We sell automation to small print shops from a catalogue. They need a six-axis collaborative arm with a suction gripper, to carry long flat plastic parts between pad printers and a conveyor.

1. Volume is 2,500 a year. Each arm with its gripper, without our control box, should cost no more than 6,000 dollars to build.
2. It carries 10 kg at the tool face at a reach of 1,300 mm, so that customers can fit other tools.
3. The printed parts are flat, about 400 mm long and 40 mm wide, and weigh up to 0.1 kg. The arm tips each one to show the print, then sets it down end for end.
4. It swings a full load half a turn round the column within 2.5 s.
5. It returns to a taught point within ±0.1 mm.
6. Every axis makes a full turn each way, except the elbow, which needs at least 150° each way.
7. It works beside people: it stops on contact, and holds its load in any position when power fails.
8. Two people lift it onto its column: at most 35 kg with gripper and head plate.
9. Protection is IP54. It is wiped down with alcohol.
10. The foot takes four M8 screws on a 170 mm circle and two 8 mm dowels 132 mm apart, midway between screws. Include the column's head plate with this pattern; we fix it to the column.
11. The tool face follows ISO 9409-1-50-4-M6. An eight-pin M8 socket there gives 24 V at 0.6 A, two digital outputs, two digital inputs and two analogue inputs.
12. One cable brings 48 V DC (350 W typical), an RS-485 bus and a 24 V stop line. Air comes at 5 bar in a 6 mm hose.
13. A fitter changes a joint on site with hand tools within an hour.

## Design

## Loads that size the axes

The upper arm is 612 mm, the forearm 572.3 and the wrist step 115.7. That makes 1,300 mm from the shoulder axis to the last axis. The worst case is the arm stretched out level. All torques are in N m.

| | Base, shoulder | Elbow | Wrists |
|---|---|---|---|
| 10 kg alone | 98 N × 1.30 m = 128 | 98 × 0.688 = 67 | 98 × 0.148 = 15 |
| With arm and gripper (estimate) | 244 | 113 | 18 |
| Motor × 101 × 70% | 4.3 N m: 304 | 1.8: 127 | 0.5: 35 |
| Gear, average / peak | 281 / 433 | 140 / 204 | 51 / 70 |
| Joint rating, lasting / peak | 270 / 330 | 125 / 150 | 35 / 56 |
| Speed | 120°/s | 180°/s | 180°/s |

The base carries no weight about its vertical axis, but it gets the shoulder's joint, so that one set of tools makes both.

## Choices that shape the arm

| Choice | Alternative | Why it loses |
|---|---|---|
| Six turning axes | Four-axis level arm | It can't tip the part |
| Three joint sizes | The large joint throughout | Its gear and motor weigh 3.3 kg more than a wrist's. Three of them at 1.18 m add 115 N m, and 359 exceeds 270 |
| Strain wave gear | Planetary gear with 1 arcminute of play | 1,300 mm × 0.00029 = 0.38 mm at the tool |
| Aluminium tubes | Carbon tubes | Both tubes together weigh under 1.9 kg, so the dearer material buys nothing the brief asks for |
| Cast housings | Milled from solid | At 2,500 to 7,500 of a size, dies save most of the cutting |

## One joint, three sizes

From seam to lid, every joint stacks an output flange, gear, frameless motor, brake, drive board and lid. The housings are 150, 116 and 91 mm across, round gears of 142, 110 and 80. Crossed rollers inside the gear carry the tilting load, so there is no further output bearing. Whether they bear about 250 N m at the base, and 460 when the shoulder's brake slips, has to be checked with the gear's maker.

The seats of seal, gear, stator and rear bearing are all bored from the output end in one chucking, which keeps them in line. Casting asks for 1.2° of draft on the inner posts.

The motor's encoder has 1,200 lines. With four counts a line and the gear, that is 484,800 steps a turn, or 0.017 mm at full reach. A second, absolute encoder reads the output, so the arm knows its position within a turn at switch-on. Which turn a joint is on has to be stored, so each drive board notes every quarter turn in a memory that outlasts the power, and at switch-on takes the turn nearest to the last note. A joint that was turned by 90° or more without power has to be set anew.

## Holding the arm when power fails

A spring lifts a 6 mm pin between the arms of a steel star on the motor shaft. A small solenoid holds the pin down while the arm runs. A star fixed to the shaft would stop it dead and throw the arm's inertia on the gear. So the star is clamped between friction linings and slips at 460, 207 and 66 N m at the joint. The gears bear 841, 369 and 143 for a moment.

The star has four arms. At 3,030 rpm a wrist's pin has (44.8 − 8.2) mm / 9.04 m/s = 4.0 ms to rise. Six arms would leave 2.4 ms, and the pin needs about 3.

## Couplings that a fitter can reach

The neighbouring link's screws are started in its port. The joint's flange drops over their heads through keyholes, twists 12°, and is tightened with an open spanner through the seam. At its screws the large seam is 6.2 mm high; head and washer take 5.6. At 10 kN each, ten M6 screws hold 10 × 10 × 0.15 × 65 = 975 N m. Stressed alike, the elbow's M4 hold 10 × 4.4 × 0.15 × 50 = 330 and the wrists' M3 8 × 2.5 × 0.15 × 39 = 117. Even at a friction of 0.45 the clutches slip at 591, 266 and 85. A slit PTFE band and a rubber ring close each seam.

The shoulder's tube flange has ordinary cap screws, since its rim is open from outside.

## Tubes

The upper tube is 108 × 3 mm, bored to a 2.6 mm wall at its ends. When the shoulder's brake slips, it bears 460,000 / 22,150 = 21 MPa, where 6061-T6 yields at about 240, so stiffness decides. The 10 kg load bends it by 98,100 × 435 / (69,000 × 1.36 million) = 0.00045 rad, or about 0.45 mm at the tool. The forearm tube, 86 × 2.5, carries less. Both are bonded on turned plugs and locked by two pins at each end.

## Wires and air

Slip rings would add wear and cost. Instead, a power lead and a bus lead run through a 14 mm bore in each joint and twist. The shortest bus lead, at wrist 3, has 130 / 12 = 11 lays, so a full turn changes the lay by about 9%. The air hose is strapped loosely outside.

## Gripper

Two 30 mm cups, 104 mm apart, hold 24 N each; the part weighs 1 N. An ejector on the gripper plate makes the vacuum close to the cups.

## Materials and processes

| Pieces | Material | Process |
|---|---|---|
| Large and elbow housings; wrist housings | A356; A380 | Gravity die cast; pressure die cast; both machined, powder coated |
| Elbow counterpart | A356 | Gravity die cast, milled, powder coated |
| Lids | PP, which bears alcohol | Moulded |
| Base bracket, flanges, cable axles | 6061-T6 | Turned, milled |
| Tubes | 6061-T6 | Drawn, ends bored |
| Motor shafts | C45 | Turned, track hardened, seats ground |
| Brake stars; pins | 42CrMo4 | Blanked, edge milled; turned; both hardened |
| Washers, wire bridges | Galvanised steel | Blanked; bridges also bent |
| Flat rings; gaskets | NBR; foam | Moulded; die cut |
| Gripper and head plates; cup bar | 6061-T6 | Laser cut; sawn |
| Boards | FR4 | Multilayer |

Gears, motors, bearings, seals, solenoids, encoders, ejector and cups are bought.

## Assembly and service

Each joint is built aside: stator, shaft, gear and flange from the output end, then brake and board from the lid end. The arm grows from the base outward, and each joint is threaded over the wires of the one before. Seam rings and lids follow, and the gripper comes last. Brake, board and plugs are reached under the lid.

## Check against the brief

1. **Cost:** not costed. Shared joint sizes, castings and aluminium tubes serve it, but whether it keeps to 6,000 dollars has to be worked out from quotes before release.
2. **10 kg at 1,300 mm:** not shown yet. The torque estimate gives 244 of 270 N m at the shoulder and 113 of 125 at the elbow. With the wrist tilted, the tool face reaches 32 mm further and adds about 3 N m to both, which leaves a margin of only 7 to 9%. The torques have to be worked out from the parts' weights, and the motors' lasting torque tested in closed joints.
3. **Parts:** met. Held with its middle 40 mm outside the cups, the part pulls one of them with 1.4 N of its 24. If the air fails, the part drops.
4. **Half turn in 2.5 s:** met while nobody is near; beside people it may take longer, which stays open until the buyer says whether 2.5 s must hold there too. At full speed alone it takes 1.5 s, so each ramp may last 1 s. Even with all the mass at full reach, that needs 40.6 × 1.3² × 2.1 = 144 N m, plus the motor's own inertia, of 330.
5. **±0.1 mm:** to be tested.
6. **Travel:** the elbow meets it with 168°. The other joints have no stops and their leads are laid out for full turns, but in some poses the gripper, the arm or the column gets in the way first. The outside air hose is to be tested over the whole travel.
7. **Contact and holding:** missed. Contact is felt only through motor current, to be tested. At full reach the base swings 10 kg at 2.1 × 1.3 = 2.7 m/s, which can injure before it stops. A floor scanner must slow the arm before anyone comes within reach, to a speed that this test sets; that adds cost. How far out it has to look, and how the control box takes its signal and holds that speed, have to be worked out. Holding is missed for a part on the cups, which drops once the shop's air runs out; how long that lasts after a power failure is to be tested. The buyer must say how long is enough, so that an air tank can be sized. A valve that closes with the power would drop the part at once, so the cell's valve must be a normally open one, packed with each arm. The arm and a bolted-on tool are held once the pins have caught: at a friction of 0.25 the clutches still hold 329, 148 and 47 N m. But each joint can sink 90° / 101 = 0.9° before its pin catches. With the arm stretched out, shoulder, elbow and wrist together let the tool drop by up to 34 mm from rest. In mid-move the clutches slip further, and how far the tool then falls has to be worked out. Either can crush a hand, so holding is missed here too. Each drive board must short its motor's windings when power fails, but only at low speed. A circuit that tells the speed and works without the supply has to be worked out; how slowly the arm then sinks is to be tested. At high speed the short would add to the clutch: with just the motor's lasting torque, the elbow's gear would get 207 + 1.8 × 101 = 389 N m, over its 369. The star is hit hard, an estimated 1,150 MPa against a yield of 1,500, so its life is to be tested. Freeing a joint by hand means taking off its lid. That is too slow if the arm pins someone: each lid needs a sealed button over the solenoid's plunger, guarded against a chance push and pressed while the arm is held. The elbow's lid leaves only 2.4 mm over the raised plunger, so how such a button fits there has to be worked out.
8. **Mass:** met, 30.6 of 35 kg with gripper and head plate.
9. **IP54 and alcohol:** to be tested.
10. **Foot:** met, with four M8 on 170 mm and two 8 mm dowels 132 mm apart. One dowel sits in a hole, the other in a slot, so their spacing can't jam.
11. **Tool face:** met, with four M6 on 50 mm, a 63 mm boss, a 31.5 mm recess and a 6 mm pin hole. The socket's supply and signals are to be tested.
12. **Supply:** the one cable carries all three. Its power wires are laid out for 7.5 A, or 360 W; typical power is to be tested. The ejector takes 5 bar from a 6 mm hose.
13. **Joint change in an hour:** to be tested. The leads must be untied and threaded again.

The model below still lacks the scanner, the air valve and tank, the shorted windings and the lid buttons. No arm is released without them.

design.py (build123d, millimetres) builds the pieces and their assembly, and ends with product, the parts list, where each made piece names the folder of its shop programs. Its other words: bodies: what moves as one, the first standing still; joins: how the copies of a body hold; joints: a tree, each at 0 in the pose drawn; stops: copies that meet at the end of a range; couples: gears, screws, belts and cables; followers: pushed along until they touch; springs: their two ends; order: each copy with the way it comes from, and how far; show: about six seconds of the product at work; stands: false if it is held, hung or bolted down; mounted: what a wall, door or bench holds; yearly: how many are made in a year; spec: the ratings, loads, sizes and flows of such a product; drives: what moves each axis; tools: tool points with their payload; harnesses: wires and cables with their ends, holds and runs, cut to length; tolerances: datums, sizes and fits that matter, by piece. Part 1 of 3:

FILE: design.py
"""Six-axis collaborative arm (10 kg, 1300 mm) with a suction gripper.

Joint frame: origin where the joint's axis meets its port's axis, z toward the lid, x toward the port.
Coupling frame: origin in the middle of a port's floor, z out of the port, x toward the alignment screw.
"""
import functools
import math
from collections import defaultdict
from types import SimpleNamespace

from build123d import *


# ---------------------------------------------------------------- axes
SHOULDER_HEIGHT, UPPER_ARM, FOREARM, WRIST_OFFSET, TOOL_FACE = 127.3, 612, 572.3, 163.9, 92.2
BASE_HEADING = -80
POSE = {"base": 25, "shoulder": 5.5, "elbow": 137, "wrist 1": 67, "wrist 2": 83, "wrist 3": -20}  # from straight up
TRAVEL = {**dict.fromkeys(POSE, 360), "elbow": 168}
RATIO = 101

# ---------------------------------------------------------------- shared by all joints
PITCH = {2: 0.4, 2.5: 0.45, 3: 0.5, 4: 0.7, 5: 0.8, 6: 1, 8: 1.25}
CLEAR = {2.5: 2.9, 3: 3.4, 4: 4.5, 5: 5.5, 6: 6.6}
CAP_HEAD = {2.5: (4.5, 2), 3: (5.5, 2.5), 4: (7, 3), 5: (8.5, 4), 6: (10, 5), 8: (13, 6)}  # ISO 4762: head, key
HEX_HEAD = {3: (5.5, 2, 7, 0.5), 4: (7, 2.8, 9, 0.8), 6: (10, 4, 12, 1.6)}  # ISO 4017 and 7089: flats, height, washer, its thickness
EDGE, SLIP, BOND, RETAINED = 0.4, 0.06, 0.16, 0.04  # lead-in; play of a spigot; of a bonded tube; of a seat with retaining compound
DRAFT, CORE_FILLET = 1.2, 2.5
LIP, LIP_WALL, SPIGOT = 6, 1.7, 6.2  # a port's lip, and the spigot that it centres
KEYHOLE_TWIST = 12
SLIDE_RING, RING_PLAY, RING_SLIT = 0.7, 0.15, 1.5
FLAT_RING, RING_BEAD, RING_STRETCH, RING_LIP, RING_SQUEEZE = 1.1, 0.6, 2, 0.8, 0.3  # its wall; its bead, and how far that is stretched; its lip, and how far that is pressed back
RECESS, GEAR_PILOT = 4, 3  # of the output flange
BEARING_WIDTH, BEARING_FIT, BEARING_FLOAT = 7, 0.01, 0.5  # the rear bearing is pressed on (k5) and locates the shaft; the front one is pressed in (M6, with retaining compound) and slides on its journal (g5)
BEARING_WASHER = 2  # between the rear bearing and the lower circlip
WAVE_PRESS = 0.04  # the top of r6; this grip alone holds a wrist's wave generator against its thrust
CENTRING = 0.01  # play of the gear's pilot and of the wave generator's hub: with the front journal's, 0.03 of run-out
GEAR_SCREWS, OUTPUT_SCREWS, WAVE_SCREWS = 12, 16, 4
CARRIER_WALL = 1
SHAFT_END, SHAFT_BORE = 25, 21
AXLE, AXLE_BORE, AXLE_FLAT, AXLE_FOOT, AXLE_FOOT_HEIGHT = 19, 14, 9.1, 31, 2
CLIP, CLIP_GROOVE, CLIP_SLOT = 1.2, 23.9, 1.3  # DIN 471 25 x 1.2
WASHER, PRESSURE_PLATE, WASHER_OD, SHAFT_FLATS = 1, 2, 40, 23.4
FACING, GLUE_LINE = 0.6, 0.05
LINING = FACING + GLUE_LINE
# Tapered arms that sweep into the hub, so that both spring evenly: caught at 3030 rpm, the star strikes with 1.2 kN and bears about 1150 MPa, against a yield of 1500.
STAR, STAR_HUB, STAR_ARMS, STAR_ROOT, STAR_TIP, STAR_FILLET, STAR_CORNER = 2, 33, 4, 7.6, 2.2, 10, 0.8
# On dry linings with a friction of 0.35, the clutches hold 460, 207 and 66 N m at the joint. Each has one disc spring, of its own gauge.
# From 0.25 to 0.45 that is more than the loaded arm weighs on the joint, and less than its gear bears for a moment.
# The spring keeps a reserve of its travel, and sits on the level part of its curve: within 8% from 0.2 of wear down to flat.
CLUTCH_SPRING = SimpleNamespace(outside=39.6, bore=25.5, slots=12, slot=2.5, travel=1.55, reserve=0.6)
SHIM, SHIM_OD = 0.5, 35  # DIN 988; each stack is gauged and takes 0.2 to 1 in steps of 0.1, which sets the spring's height within 0.05
PIN, PIN_LENGTH, PIN_POCKET, PIN_POCKET_DEPTH, PIN_VENT, PIN_STROKE, PIN_SPARE = 6, 10.2, 4.2, 7.7, 1, 3, 0.3
BUSH, BUSH_LENGTH, BUSH_BOSS = 10, 10, 15  # DIN 179 A 6 x 10
SPRING_OD, SPRING_WIRE, SPRING_FREE = 3.8, 0.4, 12.5
SOLENOID, SOLENOID_LENGTH, SOLENOID_NOSE, ROD, ROD_OFFSET = 13, 18, 6, 2, 1.6  # the rod only bears on the pin, outside the star's tips
PLATE, BOARD, PLATE_WINDOW, BOARD_HOLE, BOARD_SCREW_HOLE = 3, 1.6, 39, 20.5, 3.2
SEAT, SEAT_OD, SEAT_ROOM = 0.5, 7, 4.5  # ISO 7089 M3: steel seats between cooling plate and board, which carry the screws' clamp; the radius kept free round a screw
PAD, PAD_EDGE = 0.6, 11  # soft gap filler under the power stage, squeezed to the seats' height
PLATE_POSTS, POST = (90, 150, -150, -90), 6.2
BOARD_DOWEL, BOARD_DOWEL_LENGTH, BOARD_DOWEL_DEPTH = 2.5, 10, 5  # m6, one beside each screw of the wire bridge
UNDERSIZE = 0.02  # of the reamers for the pin's bush and the board's dowels, which stay tight in the warm casting
BUSH_SEAT, BOARD_DOWEL_SEAT = BUSH - UNDERSIZE, BOARD_DOWEL - UNDERSIZE
RELIEF, RELIEF_DEPTH = 6, 9  # through the port into a post's foot, for the end of a gear screw
BOARD_PILOT, BOARD_PILOT_SLOT, PLATE_PILOT = 2.55, 0.6, 2.6  # on the dowels: a hole and a slot in the board, two holes in the plate
DISC, DISC_HUB, DISC_HEIGHT, DISC_SCREW, DISC_ROOM = 36, 32, 4.4, 2.5, 1.7  # 0.75 from its reader
MAGNET_RING, MAGNET_HEIGHT, MAGNET_HUB, MAGNET_SCREW_Z, MAGNET_ROOM = 34, 7, 27, 4.5, 1.4  # 0.5 from its reader
SET_SCREW_LENGTH = 4
BRIDGE, BRIDGE_BACK, BRIDGE_TOE, BRIDGE_LEG, BRIDGE_ARCH, BRIDGE_HEIGHT, BRIDGE_CORNER = 1, 5, 3.5, 6.5, 10, 18, 2
TIE_BAR, TIE_SLOT, TIE_CORNER, TIE_HEIGHT = 3, (2.5, 3.5), 0.8, 14  # a bar between two slots, for a cable tie
LEAD_WINDOW = 12
GASKET, LID_WALL, BEAD, BEAD_HEIGHT, LID_POCKET, LID_POCKET_DEPTH, LID_FLOOR = 2, 2.2, 1, 3.5, 7.4, 4, 2.5
GASKET_SQUEEZE = 0.35  # closed-cell foam; the lid stops on its standoffs
POST_THREAD, ALIGNMENT_THREAD = 7.7, 5.2
STANDOFF_M = 3  # both threads, major diameter
STANDOFF_PITCH = 0.5  # thread pitch
STANDOFF_L = 30  # length of the hexagon, the height that it gives
STANDOFF_STUD = 6  # stud length
STANDOFF_AF = 5.5  # width across flats
STANDOFF_DEPTH = 6  # female thread depth

# Brake, cooling plate and board come in two sizes
# to keep their posts clear of the wall
# Sockets: J1 and J3 take power and bus through the axle, J2 and J4 through the port; J5 is the motor, J6 the brake, and J7, on the underside, the motor's sensors.
ARM_DRIVE = SimpleNamespace(name="Arm", r=50, flat=42, plate_edge=14, post_r=44, pin_r=35.5, pin_angle=180, lid_post_r=46, lid_post=8, lid_angles=(45, 135, -135, -45), wire_angle=-38, gear_turn=7.5, socket_post=(40, 18), dowel=(5, 43),
                            sockets={"J1": (32, 3), "J2": (32, -11), "J3": (22.5, -8), "J4": (24, -19), "J5": (32, 19), "J6": (-28, -16), "J7": (38.5, -4)})
WRIST_DRIVE = SimpleNamespace(name="Wrist", r=40.5, flat=31, plate_edge=11, post_r=33, pin_r=28.5, pin_angle=-120, lid_post_r=35, lid_post=POST, lid_angles=(60, 180, -60), wire_angle=-52, gear_turn=0, socket_post=(32.5, 11), dowel=(5, 34),
                              sockets={"J1": (23.5, 3.5), "J2": (25, -7), "J3": (17.5, -17.5), "J4": (25.5, -17), "J5": (25, 15.5), "J6": (-22.5, -8.5), "J7": (26.5, -19)})


class JointSize(SimpleNamespace):
    """The sizes of one joint, and the heights along its axis that follow from them."""
    __hash__ = object.__hash__

    def __init__(self, **sizes):
        super().__init__(**sizes)
        self.d = 2 * self.r
        self.pilot = self.d - 2 * LIP_WALL
        self.spigot, self.gear_rim = self.pilot - (2 * SLIP if self.d > 120 else SLIP), self.gear_od - 2 * CENTRING
        self.journal, self.front_journal = self.bearing + BEARING_FIT, self.bearing - BEARING_FIT
        self.race_seat, self.front_seat = self.bearing_od + RETAINED, self.bearing_od - BEARING_FIT
        self.neck = self.wave_bore + (WAVE_PRESS if self.wave_flats else -CENTRING)  # a wave generator too small for screws is pressed on two flats
        self.end = self.face + self.plate + self.gap  # the housing's output end
        self.gear_face = self.end - 1
        self.gear_ring = self.end + self.seal + 0.5 + self.gear_m
        self.gear_seat = self.gear_ring + self.gear_width
        self.wave = self.gear_face + GEAR_PILOT + 1.5
        self.stack = self.gear_seat + CARRIER_WALL + 1 + self.coil
        self.rear = self.stack + self.stack_length + self.coil + 2  # inside of the rear wall
        self.can = self.rear + self.wall
        self.front = self.gear_face + GEAR_PILOT - BEARING_WIDTH
        self.clip = self.rear + BEARING_WIDTH + BEARING_WASHER
        self.star = self.clip + CLIP + SHIM + self.spring_sheet + CLUTCH_SPRING.reserve + PRESSURE_PLATE + LINING
        self.top_clip = self.star + STAR + LINING + WASHER
        self.bush = self.star - 1 - BUSH_LENGTH
        self.board = self.star + 12
        self.shaft_top = self.board - DISC_ROOM - 0.5
        self.cooler = self.board - SEAT - PLATE
        self.magnet = self.board + BOARD + MAGNET_ROOM
        self.coupling_angles = [side + (k - (self.per_side - 1) / 2) * self.spacing for side in (90, -90) for k in range(self.per_side)]


# gear_limits: what the high-torque gear bears on average, at a repeated peak and for a moment.
# rated: no more than the first of these, nor than the motor gives without end at 70% efficiency. motor_amps goes with it, at 0.26, 0.17 and 0.15 N m an amp.
LARGE = JointSize(
    name="Large", drive=ARM_DRIVE, r=75, port=82, face=-94, plate=10.2, rim_top=9, gap=6.2, wall=4.5,
    throat=2, nape=4, flank=46, slant=22, rim=46, crown=82, crown_slope=8, crown_x=1, crown_r=67, crown_edge=10, lid_post_r=59,
    coupling_m=6, coupling_pcd=130, per_side=5, spacing=30,  # these keep to the flanks, where the casting is deep
    coupling_length=25,  # over two diameters of thread in the casting
    gear=32, gear_limits=(281, 433, 841), gear_od=142, gear_width=30, gear_pcd=132, gear_m=5, gear_length=40, web=8, seal=7, gear_grams=(1250, 1090, 180, 250),
    ring_od=110, ring_bore=86, ring_pcd=100, ring_length=20, wave_width=12, wave_bore=43, wave_flats=None, wave_pcd=52, wave_m=4, wave_length=14,
    land=60, land_seal=70, land_seal_width=7, land_seal_grams=14,
    stator=115, stack_length=25, coil=6.5, stator_bore=87, stator_rim=2.8, slots=24, poles=28, rotor_bore=72, motor_torque=4.3, motor_wire="AWG16", motor_amps=14.7, motor_grams=(549, 372, 367),
    spring_sheet=0.75, spring_root=29.5, spring_force=445, spring_grams=3.9,
    bearing=40, bearing_od=52, bearing_grams=(17, 15), seal_grams=60, screw_grams=9, rated=270, peak=330, speed=120)
MID = JointSize(
    name="Mid", drive=ARM_DRIVE, r=58, port=62, face=-74, plate=9.8, rim_top=8.7, gap=4.2, wall=4,
    throat=1.5, nape=3, flank=36, slant=23, rim=34, crown=64, crown_slope=8, crown_x=0.5, crown_r=52, crown_edge=8, lid_post_r=ARM_DRIVE.lid_post_r,
    coupling_m=4, coupling_length=18, coupling_pcd=100, per_side=5, spacing=30,
    gear=25, gear_limits=(140, 204, 369), gear_od=110, gear_width=23.5, gear_pcd=102, gear_m=4, gear_length=30, web=7, seal=6, gear_grams=(570, 500, 85, 115),
    ring_od=85, ring_bore=67, ring_pcd=77, ring_length=16, wave_width=9, wave_bore=33, wave_flats=None, wave_pcd=41, wave_m=3, wave_length=10,
    land=50, land_seal=58, land_seal_width=4, land_seal_grams=5,
    stator=85, stack_length=17, coil=5.5, stator_bore=63, stator_rim=2.2, slots=18, poles=20, rotor_bore=51, motor_torque=1.8, motor_wire="AWG16", motor_amps=10.4, motor_grams=(214, 196, 148),
    spring_sheet=0.6, spring_root=31, spring_force=200, spring_grams=3,
    bearing=30, bearing_od=42, bearing_grams=(13, 12), seal_grams=35, screw_grams=2.8, rated=125, peak=150, speed=180)
SMALL = JointSize(
    name="Small", drive=WRIST_DRIVE, r=45.5, port=48.5, face=-67.2, plate=9.7, rim_top=8.5, gap=4, wall=3.5,
    throat=3, nape=3, flank=28, slant=21, rim=29, crown=59, crown_slope=0, crown_x=-0.5, crown_r=42, crown_edge=7, lid_post_r=WRIST_DRIVE.lid_post_r,
    coupling_m=3, coupling_length=16, coupling_pcd=78, per_side=4, spacing=30,
    gear=17, gear_limits=(51, 70, 143), gear_od=80, gear_width=18, gear_pcd=74, gear_m=3, gear_length=25, web=6, seal=5, gear_grams=(235, 215, 55, 40),
    ring_od=60, ring_bore=47, ring_pcd=54, ring_length=14, wave_width=7, wave_bore=27, wave_flats=25.8,
    land=30, land_seal=37, land_seal_width=4, land_seal_grams=3,
    stator=60, stack_length=10, coil=4.5, stator_bore=43, stator_rim=1.8, slots=18, poles=20, rotor_bore=33, motor_torque=0.5, motor_wire="AWG20", motor_amps=3.3, motor_grams=(68, 71, 54),
    spring_sheet=0.45, spring_root=33, spring_force=64, spring_grams=2.2,
    bearing=25, bearing_od=37, bearing_grams=(12, 10), seal_grams=18, screw_grams=1.3, rated=35, peak=56, speed=180)
SIZES, DRIVES = (LARGE, MID, SMALL), (ARM_DRIVE, WRIST_DRIVE)
PLUNGER_TIP = SMALL.bush + PIN_SPARE + PIN_LENGTH - SMALL.cooler - PLATE  # below the solenoid's seat, alike in all sizes
PANEL_ANGLE, PANEL_WIDTH, PANEL_TOP, PANEL_RISE = 156, 18, 40, 0.5  # raised field on the small lid
LID_RIB_ANGLE, LID_RIB = 180, 3.5  # beside it a rib as high, from the bead up to the rear screw

# ---------------------------------------------------------------- links
SHOULDER_OFFSET, WRIST_STEP = LARGE.port - LARGE.face, SMALL.port - SMALL.face
STEP_BACK = SHOULDER_OFFSET + WRIST_STEP - WRIST_OFFSET
FOOT, FOOT_FLATS, FOOT_RIM, FOOT_SLOPE, FOOT_PCD, FOOT_HOLE, FOOT_POCKET = 190, 154, 10, 22, 170, 8.5, 16
BASE_TOP, BASE_ROOM, BASE_FLOOR = SHOULDER_HEIGHT + LARGE.face, 112, 4
BASE_WELL, BASE_LEDGE, EARTH_M, EARTH_THREAD, EARTH_ANGLE, EARTH_LUG = 88, 9.5, 4, 6.3, 110, 0.8  # the earth screw stands on a ledge round the floor
FOOT_DOWEL, FOOT_DOWEL_Y, FOOT_DOWEL_DEPTH = 8, 66, 9
FOOT_SLOT, FOOT_SLOT_WIDTH = 10, 8.04  # one dowel locates the base in a hole; the other only clocks it, in a slot that points at that hole
GLAND, GLAND_PITCH, GLAND_HEIGHT, GLAND_FACE, GLAND_SPOT = 16, 1.5, 18, 73.5, 24
MOUNT_THICKNESS = 15
UPPER_TUBE, UPPER_WALL, FORE_TUBE, FORE_WALL, PLUG_WALL = 108, 3, 86, 2.5, 3
TUBE_SKIM = 0.4  # a drawn tube's ends are bored true for the plugs
TUBE_PIN, TUBE_PIN_LENGTH, TUBE_PIN_INSET = 4, 6, 7  # two pins clock and lock each plug
SHOULDER_RIM, SHOULDER_COLLAR, SHOULDER_PLUG = 12, 15, 40
UPPER_ROOT = SimpleNamespace(size=LARGE, tube=UPPER_TUBE, wall=UPPER_WALL, collar=SHOULDER_COLLAR, plug=SHOULDER_PLUG)
UPPER_END = SimpleNamespace(size=MID, tube=UPPER_TUBE, wall=UPPER_WALL, collar=18, plug=30)
FORE_ROOT = SimpleNamespace(size=MID, tube=FORE_TUBE, wall=FORE_WALL, collar=34, plug=30)
FORE_END = SimpleNamespace(size=SMALL, tube=FORE_TUBE, wall=FORE_WALL, collar=17.3, plug=25)
UPPER_LENGTH = UPPER_ARM - LARGE.port - SHOULDER_COLLAR - MID.port - UPPER_END.collar
FORE_LENGTH = FOREARM - MID.port - FORE_ROOT.collar - SMALL.port - FORE_END.collar
ELBOW_FLOOR, ELBOW_FLANK = STEP_BACK + MID.face, 30
TOOL_LENGTH, TOOL_ROOM, TOOL_ROOM_DEPTH = TOOL_FACE + SMALL.face, 68, 11
TOOL_BOSS, TOOL_BOSS_HEIGHT, TOOL_RECESS, TOOL_PCD, TOOL_M, TOOL_PIN, TOOL_DEPTH = 63, 6.5, 31.5, 50, 6, 6, 6.2  # ISO 9409-1-50-4-M6
TOOL_SEAM, TOOL_SEAM_DEPTH, TOOL_SINK = 0.5, 0.3, 0.5  # the line round the flange; the chamfers of the holes in its face
TOOL_THREAD, TOOL_BOARD_THREAD = 9.5, 4.5
CAP, CAP_LENGTH, CAP_DEPTH, CAP_THREAD = 10.5, 9.5, 7.7, 6
SOCKET, SOCKET_PITCH, SOCKET_DROP, SOCKET_FACE, SOCKET_SPOT = 8, 0.75, 6, 44.5, 11  # M8 socket, IEC 61076-2-104
TOOL_BOARD, TOOL_BOARD_FLAT, TOOL_BOARD_SCREWS, TOOL_SPACER = 64, 22, [(0, 26), (0, -26), (-26, 0)], 3
TOOL_SOCKETS = {"J1": (8, 11), "J3": (-5, -12), "J7": (12, -10)}  # power, bus, the M8 socket's leads
TOOL_TIE = -11

# ---------------------------------------------------------------- gripper: z runs out of the tool face
ADAPTER_X, ADAPTER_WIDTH, ADAPTER, ADAPTER_CORNER = (-80, 48), 64, 8, 6
BOSS_HEIGHT, BOSS_PLAY, BOSS_SHANK, BOSS_PRESS = 5, 0.02, 20, 0.05  # centres the plate in the tool flange's 31.5 H7 recess
COLUMN, COLUMN_LENGTH, COLUMN_X, COLUMN_Y, COLUMN_M, COLUMN_THREAD = 16, 115, 37, -10, 5, 12
BAR_LENGTH, BAR_WIDTH, BAR, CUP_X, CHANNEL, CHANNEL_PLUG, PLUG_DEPTH = 164, 30, 20, 52, 6.8, 8, 10
G18, G18_PITCH, G18_CORE, G18_DEPTH = 9.73, 0.907, 8.8, 9  # G1/8, ISO 228
SUCTION_D = 30  # lip diameter, free
SUCTION_H = 26  # height of the rubber
SUCTION_NECK = 6  # height of the neck
SUCTION_WALL = 2  # wall thickness at the neck
SUCTION_POST = 8  # diameter of the spigot that holds the cup
SUCTION_FOLDS = 1  # full folds above the lip: 1 is sold as 1.5 folds, 2 as 2.5
SUCTION_FOLD = 27.6  # diameter of the folds
SUCTION_DT = 9.73  # thread diameter, major
SUCTION_PITCH = 0.907  # thread pitch
SUCTION_LT = 7.5  # thread length
SUCTION_HEX = 14  # width across flats
SUCTION_HEX_H = 5  # height of the hexagon
SUCTION_BORE = 3.5  # suction bore
EJECTOR, EJECTOR_X, EJECTOR_SCREW_Y, INLET_HOLE = (32, 36, 40), -64, 12, 13
HOSE = 6
BLADE_X, BLADE_WIDTH, BLADE = (-300, 80), 42, 4


# ================================================================ sketches and features that many pieces share
def tan(angle):
    return math.tan(math.radians(angle))


def polar(r, angle, z=0):
    return Vector(r * math.cos(math.radians(angle)), r * math.sin(math.radians(angle)), z)


def bolt_circle(pcd, count, z=0):
    """Evenly spaced places, half a step off the x axis."""
    return [polar(pcd / 2, (k + 0.5) * 360 / count, z) for k in range(count)]


def gear_circle(s, z):
    """The gear's screws come out between the housing's ribs."""
    return [p.rotate(Axis.Z, s.drive.gear_turn) for p in bolt_circle(s.gear_pcd, GEAR_SCREWS, z)]


def coupling_circle(s, z=0):
    return [polar(s.coupling_pcd / 2, a, z) for a in s.coupling_angles]


def chamfered(*corners):
    """A closed half section as (radius, z), from corners (diameter, z) or (diameter, z, chamfer)."""
    points, out = [Vector(c[0] / 2, c[1]) for c in corners], []
    for k, (corner, p) in enumerate(zip(corners, points)):
        near = (points[k - 1], points[(k + 1) % len(points)])
        out += [p + (q - p).normalized() * corner[2] for q in near] if len(corner) > 2 else [p]
    return [(p.X, p.Y) for p in out]


def section(outline):
    with BuildSketch(Plane.XZ) as half:
        with BuildLine():
            Polyline(*outline, close=True)
        make_face()
    return half.sketch


def turned(outline):
    with BuildPart() as piece:
        revolve(section(outline), Axis.Z)
    return piece.part


def ring(bore, outside, height, start=0):
    return turned(chamfered((bore, start), (outside, start), (outside, start + height), (bore, start + height)))


UP, DOWN = (Align.CENTER, Align.CENTER, Align.MIN), (Align.CENTER, Align.CENTER, Align.MAX)
FLIP = Rot(180, 0, 0)


def holes(places, d, depth, frame=Location()):
    """Flat-bottomed holes that run down the frame's z from the places."""
    with Locations(*[frame * Pos(p) for p in places]):
        Cylinder(d / 2, depth, align=DOWN, mode=Mode.SUBTRACT)


def drilled_depth(m, depth):
    return depth + 1.5 * PITCH[m] + 0.1


def tapped(places, m, depth, frame=Location()):
    """Blind threads, with the run-out of the core hole under them."""
    holes(places, m, depth, frame)
    holes(places, m - PITCH[m], drilled_depth(m, depth), frame)


def sideways(x=0, y=0, z=0):
    """A frame whose z is the parent's x, and whose x is the parent's z."""
    return Plane((x, y, z), (0, 0, 1), (1, 0, 0)).location


def coupling_depth(s):
    return s.coupling_length - s.plate - HEX_HEAD[s.coupling_m][3] + 1.5 * PITCH[s.coupling_m]


def port_seat(s):
    return chamfered((0, 0), (s.pilot, 0), (s.pilot, LIP - EDGE), (s.pilot + 2 * EDGE + 1, LIP + 0.5), (0, LIP + 0.5))


def port_holes(s, frame):
    tapped(coupling_circle(s), s.coupling_m, coupling_depth(s), frame)
    holes([(0, 0, 1)], CLEAR[3], 3.5, frame * sideways(s.r, 0, LIP / 2))  # for the alignment screw


def keyhole_size(s):
    return HEX_HEAD[s.coupling_m][2] + 0.4


def keyholes(s):
    """Slots whose wide ends pass the coupling screws' heads and washers; the thread of the alignment screw."""
    with BuildSketch() as slots:
        for a in s.coupling_angles:
            SlotArc(Edge.make_circle(s.coupling_pcd / 2, start_angle=a, end_angle=a + KEYHOLE_TWIST), CLEAR[s.coupling_m])
            with Locations(polar(s.coupling_pcd / 2, a + KEYHOLE_TWIST)):
                Circle(keyhole_size(s) / 2)
    extrude(slots.sketch, s.plate, dir=(0, 0, 1), mode=Mode.SUBTRACT)
    tapped([(0, 0, 0)], 3, ALIGNMENT_THREAD, sideways(s.pilot / 2, 0, LIP / 2))


def spigot_corners(s):
    """Spigot, bright rim and slide ring seat of a flange."""
    return [(s.spigot, 0, EDGE), (s.spigot, SPIGOT), (s.d, SPIGOT, 0.3), (s.d, s.rim_top), (s.spigot, s.rim_top), (s.spigot, s.plate)]


# ================================================================ housings
def half_pipe(r, *ribs):
    """Faces of a half pipe: straight between two ribs, or round the corner that three ribs make. A rib is (x, z) at the flank and (x, z) at the crest."""
    arc = [1, math.sqrt(0.5), 1]
    weights = [[u * v for v in arc] for u in (arc if len(ribs) == 3 else [1, 1])]
    return [Face.make_bezier_surface([[(f[0], y, f[1]), (c[0], y, c[1]), (c[0], 0, c[1])] for f, c in ribs], weights) for y in (r, -r)]


def blend(r, end, port, crest, flank):
    """From the barrel's end round into the port: the blend has the radius crest in the middle and opens to flank at the sides."""
    way = math.copysign(1, end)
    ribs = [((0, way * flank), (r, way * (r + crest))), ((0, 0), (r, way * r)), ((flank, 0), (r + crest, way * r))]
    return [*half_pipe(r, ((0, end), (r, end)), ribs[0]), *half_pipe(r, *ribs), *half_pipe(r, ribs[2], ((port, 0), (port, way * r)))]


def rim_plane(s, lift=0):
    return Plane((0, 0, s.rim + lift), x_dir=(1, 0, tan(s.slant)), z_dir=(-tan(s.slant), 0, 1))


def housing_skin(s, stock=0):
    """The solid tee of barrel and port, cut on the slant where the lid sits."""
    r, end, port, top = s.r, s.end - stock, s.port + LIP + stock, s.r + s.nape + 10
    faces = [*blend(r, end, port, s.throat, s.flank), *blend(r, top, port, s.nape, s.flank),
             Face.extrude(Edge.make_three_point_arc((0, r, end), (-r, 0, end), (0, -r, end)), (0, 0, top - end)),
             *[Face(Wire.make_circle(r, plane)) for plane in (Plane.XY.offset(end), Plane.XY.offset(top), Plane.YZ.offset(port))]]
    for y in (r, -r):
        low, tip, high = (0, y, -s.flank), (s.flank, y, 0), (0, y, s.flank)
        faces.append(Face(Wire([Edge.make_tangent_arc(low, (0, 0, 1), tip), Edge.make_tangent_arc(tip, (-1, 0, 0), high), Edge.make_line(high, low)])))
    return Solid(Shell(faces)).fix().split(rim_plane(s), Keep.BOTTOM)


def lobed_core(s, depth):
    """The room behind a port's floor, between the bosses of its screws."""
    boss = 2 * s.coupling_m + 1
    with BuildPart() as core:
        with BuildSketch(Plane.XY.offset(2)) as lobes:
            Circle(s.r - s.wall)
            with Locations(*[Rot(0, 0, a) * Pos(s.coupling_pcd / 2 + 10, 0) for a in s.coupling_angles]):
                SlotCenterToCenter(20, boss, mode=Mode.SUBTRACT)
            fillet([v for v in lobes.vertices() if math.hypot(v.X, v.Y) > s.r - s.wall - 0.01 and abs(v.Y) > 1], CORE_FILLET)
        extrude(Face(lobes.sketch.face().wrapped.Reversed()), depth + 2, taper=1)
    return core.part


@functools.cache
def port_core(s):
    """The port's room: it leaves the wall round the gear standing and opens into the lid's room."""
    ledge, inner, barrel = s.gear_seat + s.web, s.r - s.wall - 3, min(s.d + 1, s.gear_od + 2 * s.wall)
    with BuildPart() as core:
        add(lobed_core(s, s.port - 0.36 * s.r).moved(sideways(s.port)))
        revolve(section(chamfered((0, s.face), (barrel, s.face), (barrel, ledge + 0.5), (2 * inner, ledge + 1.5), (2 * inner, s.d), (0, s.d))), Axis.Z, mode=Mode.SUBTRACT)
    return core.part


def crown_height(s, x):
    return s.crown + x * tan(s.crown_slope)


def lid_seats(s):
    """Where the heads of the lid's screws bear."""
    return [polar(s.lid_post_r, a, crown_height(s, polar(s.lid_post_r, a).X) - LID_POCKET_DEPTH) for a in s.drive.lid_angles]


def lid_posts(s):
    return [p - Vector(0, 0, LID_FLOOR + STANDOFF_L) for p in lid_seats(s)]


def plate_posts(drive, z=0):
    return [polar(drive.post_r, a, z) for a in PLATE_POSTS]


def socket_posts(drive, z=0):
    """These carry the board beside its power and motor sockets."""
    x, y = drive.socket_post
    return [Vector(x, side * y, z) for side in (1, -1)]


def board_dowels(drive, z=0):
    x, y = drive.dowel
    return [Vector(side * x, side * y, z) for side in (1, -1)]


def screw_reliefs(s):
    """In the wrists two of the gear's screws come out under the posts beside the sockets."""
    top = s.gear_seat + s.web
    covered = [p for p in gear_circle(s, top) if any((p - post).length < POST for post in socket_posts(s.drive, top))]
    return [p + Vector(RELIEF_DEPTH - CLEAR[s.gear_m] / 2, 0, RELIEF / 2 - EDGE) for p in covered]


def posts(s):
    return plate_posts(s.drive, s.cooler) + socket_posts(s.drive, s.board) + lid_posts(s)


def standing(s, tops, d):
    """Drafted posts, from their tops down to the gear's web."""
    for top in tops:
        with Locations(top):
            rise = top.Z - s.gear_seat - s.web + 0.5
            Cone(d / 2 + rise * tan(DRAFT), d / 2, rise, align=DOWN, mode=Mode.SUBTRACT)


def standing_oblong(s, first, second, d):
    """One drafted post under two places."""
    with BuildSketch(Plane.XY.offset(first.Z)) as top:
        SlotCenterPoint(((first.X + second.X) / 2, (first.Y + second.Y) / 2), (first.X, first.Y), d)
    extrude(Face(top.sketch.face().wrapped.Reversed()), first.Z - s.gear_seat - s.web + 0.5, taper=-DRAFT, mode=Mode.SUBTRACT)


@functools.cache
def lid_core(s, stock=0):
    """The room under the lid and the ribbed pockets round the motor, with posts and bosses left standing."""
    inside, height = s.r - s.wall - 0.4, s.r + 8 - s.can
    with BuildPart() as core:
        with Locations((0, 0, s.can)):
            Cone(inside, inside + height * tan(1), height, align=UP)
        with BuildSketch(Plane.XY.offset(s.can)) as pockets:
            Circle(inside - 0.1)
            Circle(s.stator / 2 + s.wall - 0.5, mode=Mode.SUBTRACT)
            with Locations(*[Rot(0, 0, a) * Pos(s.r, 0) for a in PLATE_POSTS + s.drive.lid_angles]):
                Rectangle(s.r, s.wall, mode=Mode.SUBTRACT)
            fillet([v for v in pockets.vertices() if abs(v.Y) > 1], CORE_FILLET)
        extrude([Face(f.wrapped.Reversed()) for f in pockets.sketch.faces()], s.can - s.gear_seat - s.web, taper=DRAFT)
        low = s.stack + s.stack_length + 0.5
        with Locations((s.stator / 2 + 0.5, 0, low)):
            Cone(LEAD_WINDOW / 2, LEAD_WINDOW / 2 + 0.6, s.can + 1 - low, align=UP)  # way out for the motor's leads
        (left, *back, right), taper = plate_posts(s.drive, s.cooler + stock), 2 * stock * tan(DRAFT)
        standing(s, back + socket_posts(s.drive, s.board + stock), POST - taper)
        standing(s, [p + Vector(0, 0, stock) for p in lid_posts(s)], s.drive.lid_post - taper)
        for screw, dowel in zip((left, right), board_dowels(s.drive, s.cooler + stock)):
            standing_oblong(s, screw, dowel, POST - taper)
        standing(s, [polar(s.drive.pin_r, s.drive.pin_angle, s.star - 1)], BUSH_BOSS)
        standing(s, [Vector(0, 0, s.rear + BEARING_WIDTH + 2)], s.bearing_od + 7)
    return core.part


def housing_bore(s):
    """Seats of seal, gear, stator and rear bearing, all bored from the output end."""
    stator, coils, stack_top, top = s.stator + 0.05, s.stator - 2 * s.stator_rim + 2, s.stack + s.stack_length, s.rear + BEARING_WIDTH
    return chamfered((0, s.end - 0.2), (s.gear_od + 1.6, s.end - 0.2), (s.gear_od, s.end + 0.6), (s.gear_od, s.gear_seat), (stator, s.gear_seat, 0.6), (stator, stack_top),
                     (coils, stack_top), (coils, s.rear), (s.race_seat, s.rear, EDGE), (s.race_seat, top), (s.bearing_od - 3.6, top), (s.bearing_od - 3.6, top + 4), (0, top + 4))


def housing(s):
    with BuildPart() as piece:
        add(housing_skin(s))
        Cylinder(s.r - s.wall - 0.7, s.r, align=UP)  # the posts at the back stand above the rim
        add(lid_core(s), mode=Mode.SUBTRACT)
        add(port_core(s), mode=Mode.SUBTRACT)
        revolve(section(housing_bore(s)), Axis.Z, mode=Mode.SUBTRACT)
        add(turned(port_seat(s)).moved(sideways(s.port)), mode=Mode.SUBTRACT)
        port_holes(s, sideways(s.port))
        holes(gear_circle(s, s.gear_seat + s.web + 2), s.gear_m, s.web + 2)
        for mouth in screw_reliefs(s):
            holes([(0, 0, 0)], RELIEF, RELIEF_DEPTH, sideways(*mouth))
        tapped(posts(s), 3, POST_THREAD)
        holes(board_dowels(s.drive, s.cooler), BOARD_DOWEL_SEAT, BOARD_DOWEL_DEPTH)
        holes(board_dowels(s.drive, s.cooler), BOARD_DOWEL - 0.1, BOARD_DOWEL_DEPTH + 0.6)
        holes([polar(s.drive.pin_r, s.drive.pin_angle, s.star)], BUSH_SEAT, s.star - s.bush - 0.5)
        holes([polar(s.drive.pin_r, s.drive.pin_angle, s.star)], BUSH - 0.2, s.star - s.bush)
    return piece.part


def make_large_housing():
    return housing(LARGE)


def make_mid_housing():
    return housing(MID)


def make_small_housing():
    return housing(SMALL)


# ================================================================ lids
def slanted_disc(x, z, slope, r):
    """A face on a slope that is a circle when seen along the joint's axis."""
    plane = Plane((x, 0, z + x * tan(slope)), x_dir=(1, 0, tan(slope)), z_dir=(-tan(slope), 0, 1))
    return Face(Wire([Edge.make_ellipse(r / math.cos(math.radians(slope)), r, plane)]))


def lid_lift(s):
    """How far the squeezed gasket holds the lid off the housing."""
    return (1 - GASKET_SQUEEZE) * GASKET / math.cos(math.radians(s.slant))


def lid_dome(s, inset=0.0, sink=0.0):
    with BuildPart() as dome:
        loft([slanted_disc(0, s.rim + lid_lift(s) - sink, s.slant, s.r + 0.3 - inset), slanted_disc(s.crown_x, s.crown - inset, s.crown_slope, s.crown_r - inset)], ruled=True)
        fillet(dome.faces().filter_by(GeomType.PLANE).sort_by(Axis.Z)[-1].edges(), s.crown_edge - inset)
    return dome.part


def lid_notches(s, width, drop):
    """One for each screw, open toward the lid's flank."""
    for angle, seat in zip(s.drive.lid_angles, lid_seats(s)):
        with BuildSketch(Plane.XY.offset(seat.Z - drop)) as notch:
            with Locations(Rot(0, 0, angle) * Pos(s.lid_post_r + 10, 0)):
                SlotCenterToCenter(20, width)
        extrude(notch.sketch, 8 + drop, taper=-3, mode=Mode.SUBTRACT)


@functools.cache
def lid_outside(s):
    foot = s.rim + lid_lift(s)
    with BuildPart() as outside:
        add(lid_dome(s))
        loft([slanted_disc(0, foot, s.slant, s.r + 0.3 + BEAD), slanted_disc(0, foot + BEAD_HEIGHT, s.slant, s.r + BEAD)], ruled=True)
        if s is SMALL:
            for angle, width, top in ((PANEL_ANGLE, PANEL_WIDTH, PANEL_TOP), (LID_RIB_ANGLE, LID_RIB, s.crown - LID_POCKET_DEPTH)):
                field = Rot(0, 0, angle) * Solid.extrude_taper(Face.make_rect(20, width + 1, Plane((s.r, 0, 0))), (0, 0, top), 1)
                add(lid_dome(s, -PANEL_RISE, -1) & field)
        lid_notches(s, LID_POCKET, 0)
        holes(lid_seats(s), CLEAR[3], LID_FLOOR)
    return outside.part


@functools.cache
def lid_inside(s):
    with BuildPart() as inside:
        add(lid_dome(s, LID_WALL, 0.5))
        lid_notches(s, LID_POCKET + 3.2, LID_FLOOR)  # screw bosses
    return inside.part


def lid(s):
    with BuildPart() as piece:
        add(lid_outside(s))
        add(lid_inside(s), mode=Mode.SUBTRACT)
    return piece.part


def make_large_lid():
    return lid(LARGE)


def make_mid_lid():
    return lid(MID)


def make_small_lid():
    return lid(SMALL)


def gasket(s):
    stretch = 1 / math.cos(math.radians(s.slant))
    with BuildPart() as piece:
        with BuildSketch():
            Ellipse((s.r + 0.8) * stretch, s.r + 0.8)
            Ellipse((s.r - 3) * stretch, s.r - 3, mode=Mode.SUBTRACT)
        extrude(amount=GASKET)
    return piece.part


def make_large_gasket():
    return gasket(LARGE)


def make_mid_gasket():
    return gasket(MID)


def make_small_gasket():
    return gasket(SMALL)


# ================================================================ output side, in the coupling frame
def axle_foot(s):
    return s.front - s.face - 0.6 - AXLE_FOOT_HEIGHT


def output_flange_outline(s):
    seat, floor, hub, room = s.gear_face - s.face, s.front - s.face, max(s.ring_od - 1, s.ring_pcd + 7), s.ring_pcd + CAP_HEAD[s.gear_m][0] + 1
    top, pilot, shoulder, foot = seat + GEAR_PILOT, s.ring_bore - CENTRING, s.bearing_od - 3.6, axle_foot(s)
    return chamfered((room, 0, EDGE), *spigot_corners(s), (hub, s.plate), (hub, seat), (pilot, seat), (pilot, top, EDGE), (s.front_seat, top, EDGE), (s.front_seat, floor),
                     (shoulder, floor), (shoulder, floor - 0.6), (AXLE_FOOT + 0.6, floor - 0.6), (AXLE_FOOT + 0.6, foot), (AXLE, foot, 0.3), (AXLE, RECESS), (room, RECESS))


def output_flange(s):
    with BuildPart() as piece:
        revolve(section(output_flange_outline(s)), Axis.Z)
        keyholes(s)
        holes(bolt_circle(s.ring_pcd, OUTPUT_SCREWS, s.gear_face - s.face), CLEAR[s.gear_m], s.gear_face - s.face)
    return piece.part


def make_large_output_flange():
    return output_flange(LARGE)


def make_mid_output_flange():
    return output_flange(MID)


def make_small_output_flange():
    return output_flange(SMALL)


def band_width(s):
    return s.plate + s.gap - s.rim_top - RING_PLAY


def slide_ring(s):
    """A slit band, sprung over the rim once the coupling screws are tight."""
    with BuildPart() as piece:
        with BuildSketch():
            Circle(s.pilot / 2 + SLIDE_RING)
            Circle(s.pilot / 2, mode=Mode.SUBTRACT)
            Rectangle(s.r, RING_SLIT, align=(Align.MIN, Align.CENTER), mode=Mode.SUBTRACT)
        extrude(amount=band_width(s) - 2 * RING_PLAY)
    return piece.part


def make_large_slide_ring():
    return slide_ring(LARGE)


def make_mid_slide_ring():
    return slide_ring(MID)


def make_small_slide_ring():
    return slide_ring(SMALL)


def bead_bore(s):
    return s.pilot + 2 * SLIDE_RING - RING_STRETCH


def flat_ring(s):
    """The bead at its foot, drawn as moulded, is stretched on and clamps the slide ring on its seat. The greased lip presses on the face across the seam."""
    bore, width = s.pilot + 2 * SLIDE_RING, band_width(s) + RING_PLAY + RING_SQUEEZE
    return turned(chamfered((bead_bore(s), 0), (bore + 2 * FLAT_RING, 0), (bore + 2 * FLAT_RING, width - 1), (bore + 2 * RING_LIP, width), (bore, width),
                            (bore, 2 * RING_BEAD), (bead_bore(s), RING_BEAD)))


def make_large_flat_ring():
    return flat_ring(LARGE)


def make_mid_flat_ring():
    return flat_ring(MID)


def make_small_flat_ring():
    return flat_ring(SMALL)


def axle_outline(s):
    """Its wide foot is bonded on the output flange's floor and stands it square."""
    d, foot, top = AXLE - RETAINED, axle_foot(s), s.magnet - s.face + MAGNET_HEIGHT + 0.5
    return chamfered((AXLE_BORE, RECESS, 0.6), (d, RECESS, 0.3), (d, foot), (AXLE_FOOT, foot), (AXLE_FOOT, foot + AXLE_FOOT_HEIGHT), (d, foot + AXLE_FOOT_HEIGHT),
                     (d, top, 0.3), (AXLE_BORE, top, 0.6))


def cable_axle(s):
    with BuildPart() as piece:
        revolve(section(axle_outline(s)), Axis.Z)
        with Locations((AXLE_FLAT + 1, 0, s.magnet - s.face)):  # the flat clocks the magnet ring
            Box(2, AXLE, 2 * MAGNET_HEIGHT, align=UP, mode=Mode.SUBTRACT)
    return piece.part


def make_large_cable_axle():
    return cable_axle(LARGE)


def make_mid_cable_axle():
    return cable_axle(MID)


def make_small_cable_axle():
    return cable_axle(SMALL)


# ================================================================ motor shaft and brake
def carrier_floor(s):
    return s.gear_seat + 0.1


def carrier_outline(s):
    """Bonded in the stator's bore, against the stack. With its seal it keeps the gear's grease from motor, clutch and code disc."""
    rim, hub, low, wall = s.stator, s.land_seal + 2 * CARRIER_WALL, carrier_floor(s), CARRIER_WALL
    mouth = low - s.land_seal_width - 0.5
    return chamfered((s.land_seal, mouth, EDGE), (hub, mouth), (hub, low), (rim, low), (rim, s.stack, 0.3), (rim - 2 * wall, s.stack), (rim - 2 * wall, low + wall),
                     (s.land + 2, low + wall), (s.land + 2, low), (s.land_seal, low))


def make_large_seal_carrier():
    return turned(carrier_outline(LARGE))


def make_mid_seal_carrier():
    return turned(carrier_outline(MID))


def make_small_seal_carrier():
    return turned(carrier_outline(SMALL))


def wave_thread(s):
    return s.wave_length - (s.wave_width - s.wave_m - 0.2) + 1.5 * PITCH[s.wave_m]


def shaft_outline(s):
    shoulder, collar, rotor = s.bearing + 3, s.rotor_bore + 3, s.rotor_bore - 0.04
    wave_top, rotor_low, rotor_top = s.wave + s.wave_width, s.stack - 2, s.stack + s.stack_length
    grooves = [corner for z in (s.clip, s.top_clip + CLIP - CLIP_SLOT) for corner in ((SHAFT_END - 0.04, z), (CLIP_GROOVE, z), (CLIP_GROOVE, z + CLIP_SLOT), (SHAFT_END - 0.04, z + CLIP_SLOT))]
    bearing_top, front_top = s.rear + BEARING_WIDTH - 0.1, s.front + BEARING_WIDTH + BEARING_FLOAT
    step = [(s.journal, bearing_top, EDGE), (SHAFT_END - 0.04, bearing_top)] if s.bearing > SHAFT_END else [(s.journal, bearing_top), (SHAFT_END - 0.04, bearing_top + 1)]
    bore = [(SHAFT_BORE, s.rear), (s.bearing - 6, s.rear), (s.bearing - 6, s.front, EDGE)] if s is LARGE else [(SHAFT_BORE, s.front, EDGE)]
    return chamfered((s.front_journal, s.front, EDGE), (s.front_journal, front_top), (s.neck, front_top, 0.3), (s.neck, wave_top), (s.land, wave_top, 0.6), (s.land, rotor_low - 2), (collar, rotor_low - 2),
                     (collar, rotor_low), (rotor, rotor_low), (rotor, rotor_top, EDGE), (shoulder, rotor_top), (shoulder, s.rear), (s.journal, s.rear), *step,
                     *grooves, (SHAFT_END - 0.04, s.shaft_top, EDGE), (SHAFT_BORE, s.shaft_top, EDGE), *bore)


def flats_start(s):
    """The pressure plate can follow the spring until that is flat."""
    return s.star - LINING - PRESSURE_PLATE - CLUTCH_SPRING.reserve


def two_flats(across, start, end):
    with BuildSketch(Plane.XY.offset(start)) as cuts:
        with PolarLocations(across / 2, 2):
            Rectangle(2, across, align=(Align.MIN, Align.CENTER))
    extrude(cuts.sketch, end - start, mode=Mode.SUBTRACT)


def motor_shaft(s):
    with BuildPart() as piece:
        revolve(section(shaft_outline(s)), Axis.Z)
        if s.wave_flats:
            two_flats(s.wave_flats - SLIP, s.front, s.wave + s.wave_width)
        else:
            tapped(bolt_circle(s.wave_pcd, WAVE_SCREWS), s.wave_m, wave_thread(s), Pos(0, 0, s.wave + s.wave_width) * FLIP)
        two_flats(SHAFT_FLATS, flats_start(s), s.shaft_top)  # these drive the friction washers and the code disc
    return piece.part


def make_large_motor_shaft():
    return motor_shaft(LARGE)


def make_mid_motor_shaft():
    return motor_shaft(MID)


def make_small_motor_shaft():
    return motor_shaft(SMALL)


def bearing_washer(s):
    """Shuts the rear bearing's inner ring in against the wave generator's thrust."""
    return ring(SHAFT_END + 0.2, s.bearing_od - 5, BEARING_WASHER)


def make_large_bearing_washer():
    return bearing_washer(LARGE)


def make_mid_bearing_washer():
    return bearing_washer(MID)


def make_small_bearing_washer():
    return bearing_washer(SMALL)


def brake_star(drive):
    """Its tips reach the pin's axis, so that they strike the pin square."""
    hub, tip = STAR_HUB / 2, drive.pin_r
    with BuildPart() as piece:
        with BuildSketch() as flat:
            Circle(hub)
            with PolarLocations(0, STAR_ARMS):
                Polygon((hub - 1, -STAR_ROOT / 2), (tip, -STAR_TIP / 2), (tip, STAR_TIP / 2), (hub - 1, STAR_ROOT / 2), align=None)
            fillet([v for v in flat.vertices() if math.hypot(v.X, v.Y) < tip], STAR_FILLET)
            fillet([v for v in flat.vertices() if math.hypot(v.X, v.Y) > tip], STAR_CORNER)
            Circle(SHAFT_END / 2 + 0.1, mode=Mode.SUBTRACT)
        extrude(amount=STAR)
    return piece.part


def make_arm_brake_star():
    return brake_star(ARM_DRIVE)


def make_wrist_brake_star():
    return brake_star(WRIST_DRIVE)

def keyed_washer(thickness):
    """Carries a lining, and turns with the shaft by its two flats, so that only the star slips."""
    with BuildPart() as piece:
        with BuildSketch() as bore:
            Circle(SHAFT_END / 2 + 0.05)
            Rectangle(SHAFT_FLATS + 0.15, WASHER_OD, mode=Mode.INTERSECT)
        Cylinder(WASHER_OD / 2, thickness, align=UP)
        extrude(bore.sketch, thickness, mode=Mode.SUBTRACT)
    return piece.part


def make_friction_washer():
    """Above the star; the circlip backs it right over its lining."""
    return keyed_washer(WASHER)


def make_pressure_plate():
    """Under the star; it leads the spring's force from the rim in to the lining. The largest spring stresses it with under 100 MPa and cones the lining by 0.02."""
    return keyed_washer(PRESSURE_PLATE)


def pin_outline():
    """Vented, so that the air under it doesn't slow it."""
    d = PIN - 0.05
    return chamfered((PIN_POCKET, 0), (d, 0, 0.55), (d, PIN_LENGTH, 0.3), (PIN_VENT, PIN_LENGTH), (PIN_VENT, PIN_POCKET_DEPTH), (PIN_POCKET, PIN_POCKET_DEPTH))


def make_brake_pin():
    return turned(pin_outline())


def make_pin_spring():
    return ring(SPRING_OD - 2 * SPRING_WIRE, SPRING_OD, PIN_SPARE + PIN_POCKET_DEPTH)


# ================================================================ cooling plates and boards
def notches(r, angles, width):
    with Locations(*[Rot(0, 0, a) * Pos(r + 15, 0) for a in angles]):
        SlotCenterToCenter(30, width, mode=Mode.SUBTRACT)


def solenoid_place(drive, z=0):
    return polar(drive.pin_r + ROD_OFFSET, drive.pin_angle, z)


def tie_slots(place):
    """The bar between them runs along the place's y."""
    with Locations(place):
        with GridLocations(TIE_BAR + TIE_SLOT[0], 0, 2, 1):
            RectangleRounded(*TIE_SLOT, TIE_CORNER, mode=Mode.SUBTRACT)


def cooler_sketch(drive):
    """Lies under the power stage, and stops short of the connectors' legs."""
    with BuildSketch() as flat:
        Circle(drive.r)
        Circle(PLATE_WINDOW / 2, mode=Mode.SUBTRACT)
        with Locations((drive.plate_edge, 0)):
            Rectangle(drive.r, 2 * drive.r, align=(Align.MIN, Align.CENTER), mode=Mode.SUBTRACT)
        notches(drive.lid_post_r, [a for a in drive.lid_angles if abs(a) > 90], drive.lid_post + 2)
        fillet([v for v in flat.vertices() if v.X > 0 or math.hypot(v.X, v.Y) > drive.r - 0.01], 1.5)
    return flat.sketch


def cooling_plate(drive):
    with BuildPart() as piece:
        extrude(cooler_sketch(drive), PLATE)
        holes(plate_posts(drive, PLATE), CLEAR[3], PLATE)
        holes(board_dowels(drive, PLATE), PLATE_PILOT, PLATE)
        holes([solenoid_place(drive, PLATE)], SOLENOID_NOSE, PLATE)
    return piece.part


def make_arm_cooling_plate():
    return cooling_plate(ARM_DRIVE)


def make_wrist_cooling_plate():
    return cooling_plate(WRIST_DRIVE)


def thermal_pad(drive):
    """Only under the bridge and its gate driver, and clear of the seats: no screw clamps through it."""
    plate, (side, back, *_) = cooler_sketch(drive), plate_posts(drive)
    with BuildPart() as piece:
        with BuildSketch():
            add(plate)
            with Locations((back.X + SEAT_ROOM, PAD_EDGE)):
                RectangleRounded(2 * drive.r, side.Y - SEAT_ROOM - PAD_EDGE, 1.5, align=Align.MIN, mode=Mode.INTERSECT)
        extrude(amount=PAD)
    return piece.part


def make_arm_thermal_pad():
    return thermal_pad(ARM_DRIVE)


def make_wrist_thermal_pad():
    return thermal_pad(WRIST_DRIVE)


def drive_board(drive):
    clock, pilot = board_dowels(drive)
    with BuildPart() as piece:
        with BuildSketch():
            Circle(drive.r)
            Circle(BOARD_HOLE / 2, mode=Mode.SUBTRACT)
            with Locations((drive.flat, 0)):  # the motor's leads rise here
                RectangleRounded(drive.r, 2 * (drive.socket_post[1] - SEAT_ROOM), 1, align=(Align.MIN, Align.CENTER), mode=Mode.SUBTRACT)
            notches(drive.lid_post_r, [*drive.lid_angles, drive.wire_angle], drive.lid_post + 2)  # the wires from the port rise beside the last post
            notches(drive.pin_r + ROD_OFFSET, [drive.pin_angle], SOLENOID + 1)
            with Locations(*plate_posts(drive), *socket_posts(drive)):
                Circle(BOARD_SCREW_HOLE / 2, mode=Mode.SUBTRACT)
            with Locations(pilot):
                Circle(BOARD_PILOT / 2, mode=Mode.SUBTRACT)
            SlotCenterPoint(clock, clock + clock.normalized() * BOARD_PILOT_SLOT / 2, BOARD_PILOT, mode=Mode.SUBTRACT)
        extrude(amount=BOARD)
    return piece.part


def make_arm_drive_board():
    return drive_board(ARM_DRIVE)


def make_wrist_drive_board():
    return drive_board(WRIST_DRIVE)


def make_tool_board():
    with BuildPart() as piece:
        with BuildSketch():
            Circle(TOOL_BOARD / 2)
            with Locations((TOOL_BOARD_FLAT, 0)):
                Rectangle(TOOL_BOARD, TOOL_BOARD, align=(Align.MIN, Align.CENTER), mode=Mode.SUBTRACT)
            with Locations(*TOOL_BOARD_SCREWS):
                Circle(BOARD_SCREW_HOLE / 2, mode=Mode.SUBTRACT)
            tie_slots(Pos(TOOL_TIE, 0) * Rot(0, 0, 90))
        extrude(amount=BOARD)
    return piece.part


def wire_bridge(drive):
    """An arch over the axle's mouth, under two of the board's screws. The wires are tied to its crown, clear of the turning axle."""
    width, back = 2 * drive.post_r + BRIDGE_LEG, -BRIDGE_BACK - BRIDGE
    with BuildPart() as piece:
        with BuildSketch(Plane.XZ) as angle:
            Polygon((BRIDGE_TOE, 0), (BRIDGE_TOE, BRIDGE), (-BRIDGE_BACK, BRIDGE), (-BRIDGE_BACK, BRIDGE_HEIGHT), (back, BRIDGE_HEIGHT), (back, 0), align=None)
            fillet(angle.vertices().sort_by_distance((-BRIDGE_BACK, BRIDGE))[0], BRIDGE)
            fillet(angle.vertices().sort_by_distance((back, 0))[0], 2 * BRIDGE)
        extrude(amount=width / 2, both=True)
        with BuildSketch(Plane.YZ):
            RectangleRounded(width, 2 * BRIDGE_HEIGHT, BRIDGE_CORNER)
            RectangleRounded(width - 2 * BRIDGE_LEG, 2 * BRIDGE_ARCH, BRIDGE_CORNER, mode=Mode.SUBTRACT)
            tie_slots(Pos(0, TIE_HEIGHT))
        extrude(amount=1 - back, both=True, mode=Mode.INTERSECT)
        fillet(piece.edges().filter_by(Axis.Z).group_by(Axis.X)[-1], BRIDGE_CORNER)
        holes([(0, drive.post_r, BRIDGE), (0, -drive.post_r, BRIDGE)], CLEAR[3], BRIDGE)
    return piece.part


def make_arm_wire_bridge():
    return wire_bridge(ARM_DRIVE)


def make_wrist_wire_bridge():
    return wire_bridge(WRIST_DRIVE)


# ================================================================ base
LOCATING_DOWEL, CLOCKING_DOWEL = (0, FOOT_DOWEL_Y, 0), (0, -FOOT_DOWEL_Y, 0)
FOOT_DOWELS = [LOCATING_DOWEL, CLOCKING_DOWEL]
EARTH = polar((BASE_WELL + BASE_ROOM) / 4, EARTH_ANGLE, BASE_LEDGE)
GLAND_FRAME = Rot(0, 0, 180) * sideways(GLAND_FACE, 0, GLAND_HEIGHT)


def base_outline():
    top = BASE_TOP + LIP
    return chamfered((0, 0), (FOOT, 0, 0.6), (FOOT, FOOT_RIM + 1), (LARGE.d, FOOT_SLOPE), (LARGE.d, top), (LARGE.pilot, top, EDGE), (LARGE.pilot, BASE_TOP),
                     (BASE_ROOM, BASE_TOP, EDGE), (BASE_ROOM, BASE_LEDGE), (BASE_WELL, BASE_LEDGE, EDGE), (BASE_WELL, BASE_FLOOR), (0, BASE_FLOOR))


def make_base_bracket():
    with BuildPart() as piece:
        revolve(section(base_outline()), Axis.Z)
        Box(FOOT_FLATS, FOOT_FLATS, FOOT, mode=Mode.INTERSECT)
        holes(bolt_circle(FOOT_PCD, 4, FOOT_SLOPE), FOOT_POCKET, FOOT_SLOPE - FOOT_RIM)
        holes(bolt_circle(FOOT_PCD, 4, FOOT_RIM), FOOT_HOLE, FOOT_RIM)
        holes([(0, 0, 0)], FOOT_DOWEL, FOOT_DOWEL_DEPTH, Pos(LOCATING_DOWEL) * FLIP)
        holes([(0, 0, 0)], FOOT_DOWEL - 0.2, FOOT_DOWEL_DEPTH + 0.6, Pos(LOCATING_DOWEL) * FLIP)
        with BuildSketch():
            with Locations(CLOCKING_DOWEL):
                SlotOverall(FOOT_SLOT, FOOT_SLOT_WIDTH, rotation=90)
        extrude(amount=FOOT_DOWEL_DEPTH, mode=Mode.SUBTRACT)
        chamfer([e for e in piece.faces().sort_by(Axis.Z)[0].edges() if any((e.center() - Vector(p)).length < FOOT_DOWEL for p in FOOT_DOWELS)], EDGE)
        port_holes(LARGE, Pos(0, 0, BASE_TOP))
        tapped([EARTH], EARTH_M, EARTH_THREAD)
        holes([(0, 0, 10)], GLAND_SPOT, 10, GLAND_FRAME)
        holes([(0, 0, 0)], GLAND, GLAND_FACE - BASE_ROOM / 2 + 2, GLAND_FRAME)
    return piece.part


def make_mounting_plate():
    """The head plate of the column that the arm stands on."""
    with BuildPart() as piece:
        with BuildSketch():
            Circle(FOOT / 2)
            Rectangle(FOOT_FLATS, FOOT_FLATS, mode=Mode.INTERSECT)
        extrude(amount=MOUNT_THICKNESS)
        holes(bolt_circle(FOOT_PCD, 4) + FOOT_DOWELS, FOOT_DOWEL, MOUNT_THICKNESS, FLIP)
    return piece.part


# ================================================================ upper arm, elbow and forearm
def tube_seat(end):
    return end.tube - 2 * (end.wall - TUBE_SKIM)


def pin_frames(end, z):
    """On the tube's skin, at both sides, in the plane of the joints' axes."""
    return [Rot(0, 0, a) * sideways(end.tube / 2, 0, z) for a in (0, 180)]


def pin_holes(end, z):
    for frame in pin_frames(end, z):
        holes([(0, 0, 0)], TUBE_PIN, 2 * TUBE_PIN_LENGTH, frame)


def shoulder_flange_outline():
    plug, top, spigot = tube_seat(UPPER_ROOT) - BOND, SHOULDER_COLLAR + SHOULDER_PLUG, LARGE.spigot
    bore = UPPER_TUBE - 2 * UPPER_WALL - 2 * PLUG_WALL - 2
    return chamfered((bore, 0, 1), (spigot, 0, EDGE), (spigot, SPIGOT), (LARGE.d, SPIGOT, 0.3), (LARGE.d, SHOULDER_RIM, 1), (UPPER_TUBE + 6, SHOULDER_RIM),
                     (UPPER_TUBE + 6, SHOULDER_COLLAR, 1.5), (plug, SHOULDER_COLLAR), (plug, top, 1), (bore, top, 1))


def make_shoulder_flange():
    with BuildPart() as piece:
        revolve(section(shoulder_flange_outline()), Axis.Z)
        holes(coupling_circle(LARGE, SHOULDER_RIM), CLEAR[LARGE.coupling_m], SHOULDER_RIM)
        tapped([(0, 0, 0)], 3, ALIGNMENT_THREAD, sideways(LARGE.pilot / 2, 0, LIP / 2))
        pin_holes(UPPER_ROOT, SHOULDER_COLLAR + TUBE_PIN_INSET)
    return piece.part
